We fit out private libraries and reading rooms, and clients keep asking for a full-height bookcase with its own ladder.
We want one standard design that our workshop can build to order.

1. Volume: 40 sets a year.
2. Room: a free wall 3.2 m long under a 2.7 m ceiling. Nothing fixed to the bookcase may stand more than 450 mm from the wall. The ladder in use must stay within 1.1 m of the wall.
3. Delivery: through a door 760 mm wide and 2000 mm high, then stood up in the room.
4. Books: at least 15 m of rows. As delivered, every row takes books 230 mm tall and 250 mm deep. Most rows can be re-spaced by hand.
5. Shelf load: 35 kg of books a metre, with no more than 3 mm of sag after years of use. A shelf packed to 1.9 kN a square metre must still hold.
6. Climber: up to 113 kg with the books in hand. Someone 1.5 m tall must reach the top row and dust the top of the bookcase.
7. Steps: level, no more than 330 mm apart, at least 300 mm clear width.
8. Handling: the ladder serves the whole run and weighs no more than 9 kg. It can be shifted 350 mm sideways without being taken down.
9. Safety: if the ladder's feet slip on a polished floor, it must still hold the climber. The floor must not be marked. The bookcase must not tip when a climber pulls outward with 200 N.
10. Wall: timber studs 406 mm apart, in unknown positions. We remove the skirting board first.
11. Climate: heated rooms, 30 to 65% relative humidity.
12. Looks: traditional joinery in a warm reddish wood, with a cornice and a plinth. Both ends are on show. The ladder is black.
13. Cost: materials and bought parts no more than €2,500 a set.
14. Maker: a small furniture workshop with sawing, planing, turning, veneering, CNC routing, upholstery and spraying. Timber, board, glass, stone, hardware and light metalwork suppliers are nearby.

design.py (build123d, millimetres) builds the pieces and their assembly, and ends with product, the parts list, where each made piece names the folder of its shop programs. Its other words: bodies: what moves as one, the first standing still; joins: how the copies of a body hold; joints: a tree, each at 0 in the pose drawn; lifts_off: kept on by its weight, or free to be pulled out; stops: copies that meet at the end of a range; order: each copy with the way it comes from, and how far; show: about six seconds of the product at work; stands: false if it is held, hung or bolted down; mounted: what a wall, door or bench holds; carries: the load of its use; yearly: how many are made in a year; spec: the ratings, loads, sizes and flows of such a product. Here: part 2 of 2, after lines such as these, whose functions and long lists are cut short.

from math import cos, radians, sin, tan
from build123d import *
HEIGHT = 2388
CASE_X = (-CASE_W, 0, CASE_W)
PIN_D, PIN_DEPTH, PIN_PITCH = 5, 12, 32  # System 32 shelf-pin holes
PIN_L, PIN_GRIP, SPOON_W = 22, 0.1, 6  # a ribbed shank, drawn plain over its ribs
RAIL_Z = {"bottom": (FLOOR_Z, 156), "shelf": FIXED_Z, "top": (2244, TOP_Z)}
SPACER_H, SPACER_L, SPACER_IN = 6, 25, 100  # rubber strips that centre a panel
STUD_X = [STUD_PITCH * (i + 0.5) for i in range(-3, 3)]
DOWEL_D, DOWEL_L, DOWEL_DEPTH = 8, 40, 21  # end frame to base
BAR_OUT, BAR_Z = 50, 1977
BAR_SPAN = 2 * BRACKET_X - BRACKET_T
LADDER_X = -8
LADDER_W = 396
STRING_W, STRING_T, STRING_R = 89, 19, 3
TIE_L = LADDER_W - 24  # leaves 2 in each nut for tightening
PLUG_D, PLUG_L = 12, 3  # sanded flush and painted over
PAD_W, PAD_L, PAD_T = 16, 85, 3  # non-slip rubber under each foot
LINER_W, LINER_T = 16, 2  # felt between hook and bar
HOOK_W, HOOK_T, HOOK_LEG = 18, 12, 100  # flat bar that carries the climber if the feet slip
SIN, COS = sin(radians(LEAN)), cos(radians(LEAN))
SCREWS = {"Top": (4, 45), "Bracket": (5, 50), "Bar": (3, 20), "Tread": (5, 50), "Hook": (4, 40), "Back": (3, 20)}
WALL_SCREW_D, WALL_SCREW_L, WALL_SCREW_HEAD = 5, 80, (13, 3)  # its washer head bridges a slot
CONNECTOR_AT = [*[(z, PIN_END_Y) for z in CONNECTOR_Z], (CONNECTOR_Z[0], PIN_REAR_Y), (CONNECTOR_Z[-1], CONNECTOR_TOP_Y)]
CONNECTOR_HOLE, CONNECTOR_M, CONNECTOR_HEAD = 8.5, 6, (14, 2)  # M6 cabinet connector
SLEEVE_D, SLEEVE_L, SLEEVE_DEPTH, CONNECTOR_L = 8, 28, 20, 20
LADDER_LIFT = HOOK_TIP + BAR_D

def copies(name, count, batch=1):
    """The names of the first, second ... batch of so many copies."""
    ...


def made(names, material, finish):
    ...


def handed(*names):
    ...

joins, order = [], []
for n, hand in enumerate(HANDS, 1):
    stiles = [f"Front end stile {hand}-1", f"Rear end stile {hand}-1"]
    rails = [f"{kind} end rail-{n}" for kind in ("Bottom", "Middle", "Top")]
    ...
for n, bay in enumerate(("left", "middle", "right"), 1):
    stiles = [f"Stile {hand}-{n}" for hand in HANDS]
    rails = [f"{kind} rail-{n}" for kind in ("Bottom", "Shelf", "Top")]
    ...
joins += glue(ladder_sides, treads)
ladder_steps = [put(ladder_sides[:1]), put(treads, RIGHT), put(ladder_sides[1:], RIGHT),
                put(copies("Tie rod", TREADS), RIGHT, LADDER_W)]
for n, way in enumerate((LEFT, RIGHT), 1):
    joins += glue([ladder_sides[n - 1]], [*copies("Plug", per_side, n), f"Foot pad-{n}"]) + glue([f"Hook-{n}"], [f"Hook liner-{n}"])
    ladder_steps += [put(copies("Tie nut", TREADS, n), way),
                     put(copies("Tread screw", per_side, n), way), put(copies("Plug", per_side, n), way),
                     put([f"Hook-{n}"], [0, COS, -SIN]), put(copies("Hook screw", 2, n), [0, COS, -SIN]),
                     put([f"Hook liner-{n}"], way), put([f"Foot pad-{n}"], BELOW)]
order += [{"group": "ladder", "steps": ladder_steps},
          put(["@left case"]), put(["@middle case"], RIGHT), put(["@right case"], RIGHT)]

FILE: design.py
for name, way in (("Connector sleeve", -1), ("Connector screw", 1)):
    for batch, (z, y) in enumerate(CONNECTOR_AT, 1):
        dip = [[0, 0, -100]] * (z > RAIL_Z["top"][0])
        order.append({"put": copies(name, 2, batch), "path": [[way * 100, 0, 0], *dip, [0, -500, 0]]})
order.append({"put": copies("Wall screw", len(STUD_X)), "path": [[0, -100, 0], [0, 0, -120], [0, -400, 0]]})
order.append({"put": ["@ladder"], "path": [[0, LADDER_LIFT * SIN, LADDER_LIFT * COS], [0, -200, 0]]})

free = (BAR_SPAN - (LADDER_W - STRING_T + HOOK_W)) / 2
travel = [-free - LADDER_X, free - LADDER_X]

product = {
    "name": "Three-bay library bookcase with ladder",
    "yearly": 40,
    "pieces": {
        # Cherry-veneered plywood
        **made([*handed("Side"), "Top", "Middle floor", "Outer floor", "Fixed shelf", "Back"], "plywood", "cherry"),
        **made([*handed("Stile", "Front end stile", "Rear end stile", "Base return", "Bracket", "Cove", "Cove return", "Cap", "Cap return"),
                "Bottom rail", "Shelf rail", "Top rail", "Bottom end rail", "Middle end rail", "Top end rail",
                "Short panel", "Tall panel", "Shelf", "Low back rail", "Wall cleat", "Base front", "Foot brace",
                "Outer bead", "Middle bead", "Bead return", "Cove middle", "Cap middle"], "cherry", "cherry"),
        **made([*handed("Ladder side"), "Tread"], "maple", "black paint"),
        **made(["Hook", "Bar"], "structural steel S355", "black paint"),
        **{f"{use} screw": {"bought": f"WOOD {d}x{length}"} for use, (d, length) in SCREWS.items()},
        "Wall screw": {"bought": f"washer-head cabinet screw {WALL_SCREW_D} x {WALL_SCREW_L}", "material": "bolt steel 23MnB4", "finish": "zinc steel",
                       "threads": [{"male": True, "d": WALL_SCREW_D, "pitch": -2.25, "from": [0, 0, 0], "to": [0, 0, -WALL_SCREW_L]}]},
        "Foot pad": {"bought": f"self-adhesive non-slip rubber strip {PAD_W} x {PAD_T}", "material": "rubber", "finish": "black rubber"},
        "Hook liner": {"bought": f"self-adhesive felt tape {LINER_W} x {LINER_T}", "material": "felt", "finish": "black felt"},
        "Shelf pin": {"bought": f"spoon shelf pin with collar {PIN_D} x {PIN_L}", "material": "brass C360", "finish": "brass"},
        "Panel spacer": {"bought": f"self-adhesive rubber panel spacer {SPACER_H} x {SPACER_L}", "material": "rubber", "finish": "black rubber"},
        "Dowel": {"bought": f"fluted wooden dowel {DOWEL_D} x {DOWEL_L}", "material": "beech", "finish": "beech"},
        # Tie rods, their nuts and plugs are bought bare and painted with the ladder
        "Tie rod": {"bought": f"threaded rod M6 x {TIE_L}", "material": "mild steel S235", "finish": "black paint",
                    "threads": [{"male": True, "d": CONNECTOR_M, "pitch": 1, "from": [0, 0, TIE_L / 2], "to": [0, 0, end]}
                                for end in (0, TIE_L)]},
        "Tie nut": {"bought": f"cabinet connector sleeve nut M6 x {SLEEVE_L}", "material": "mild steel S235", "finish": "black paint",
                    "threads": [{"male": False, "d": CONNECTOR_M, "pitch": 1, "from": [0, 0, -SLEEVE_L], "to": [0, 0, SLEEVE_DEPTH - SLEEVE_L]}]},
        "Plug": {"bought": f"flush wooden screw plug {PLUG_D} x {PLUG_L}", "material": "maple", "finish": "black paint"},
        "Connector screw": {"bought": f"cabinet connector screw M6 x {CONNECTOR_L}", "material": "mild steel S235", "finish": "brass",
                            "threads": [{"male": True, "d": CONNECTOR_M, "pitch": 1, "from": [0, 0, 0], "to": [0, 0, -CONNECTOR_L]}]},
        "Connector sleeve": {"bought": f"cabinet connector sleeve nut M6 x {SLEEVE_L}", "material": "mild steel S235", "finish": "brass",
                             "threads": [{"male": False, "d": CONNECTOR_M, "pitch": 1, "from": [0, 0, -SLEEVE_L], "to": [0, 0, SLEEVE_DEPTH - SLEEVE_L]}]},
    },
    "bodies": {"cases": [], "ladder": [name for step in ladder_steps for name in step["put"]]},
    "joins": joins,
    # The ladder also swings out about its bar, and is unhooked to hang in either outer bay
    "joints": [{"name": "ladder", "type": "slide", "on": "cases", "moves": "ladder", "at": [LADDER_X, -BAR_OUT, BAR_Z],
                "axis": [1, 0, 0], "range": travel, "lifts_off": True}],
    "stops": [{"joint": "ladder", "at": travel[0], "between": ["Hook-1", "Bracket left-2"]},
              {"joint": "ladder", "at": travel[1], "between": ["Hook-2", "Bracket right-2"]}],
    "order": order,
    "show": [{"move": {"ladder": travel[1]}, "seconds": 1.5}, {"move": {"ladder": travel[0]}, "seconds": 3},
             {"move": {"ladder": 0}, "seconds": 1.5}],

    # A 113 kg climber, on the top tread or hanging from the bar; books at 1.92 kN a square metre
    "carries": [{"on": ["Tread-5"], "newtons": 1110}, {"on": ["Bar-2"], "newtons": 1110},
                *[{"on": [board_name], "newtons": 510} for board_name in ("Shelf-8", "Fixed shelf-2", "Middle floor-1")]],
    # The floor bears cases and ladder; the screws in the wall's studs only stop the cases tipping
    "stands": False,
    "mounted": copies("Wall cleat", len(CASE_X)) + copies("Wall screw", len(STUD_X)),
    "spec": {"size": [2883, None, HEIGHT]},
}
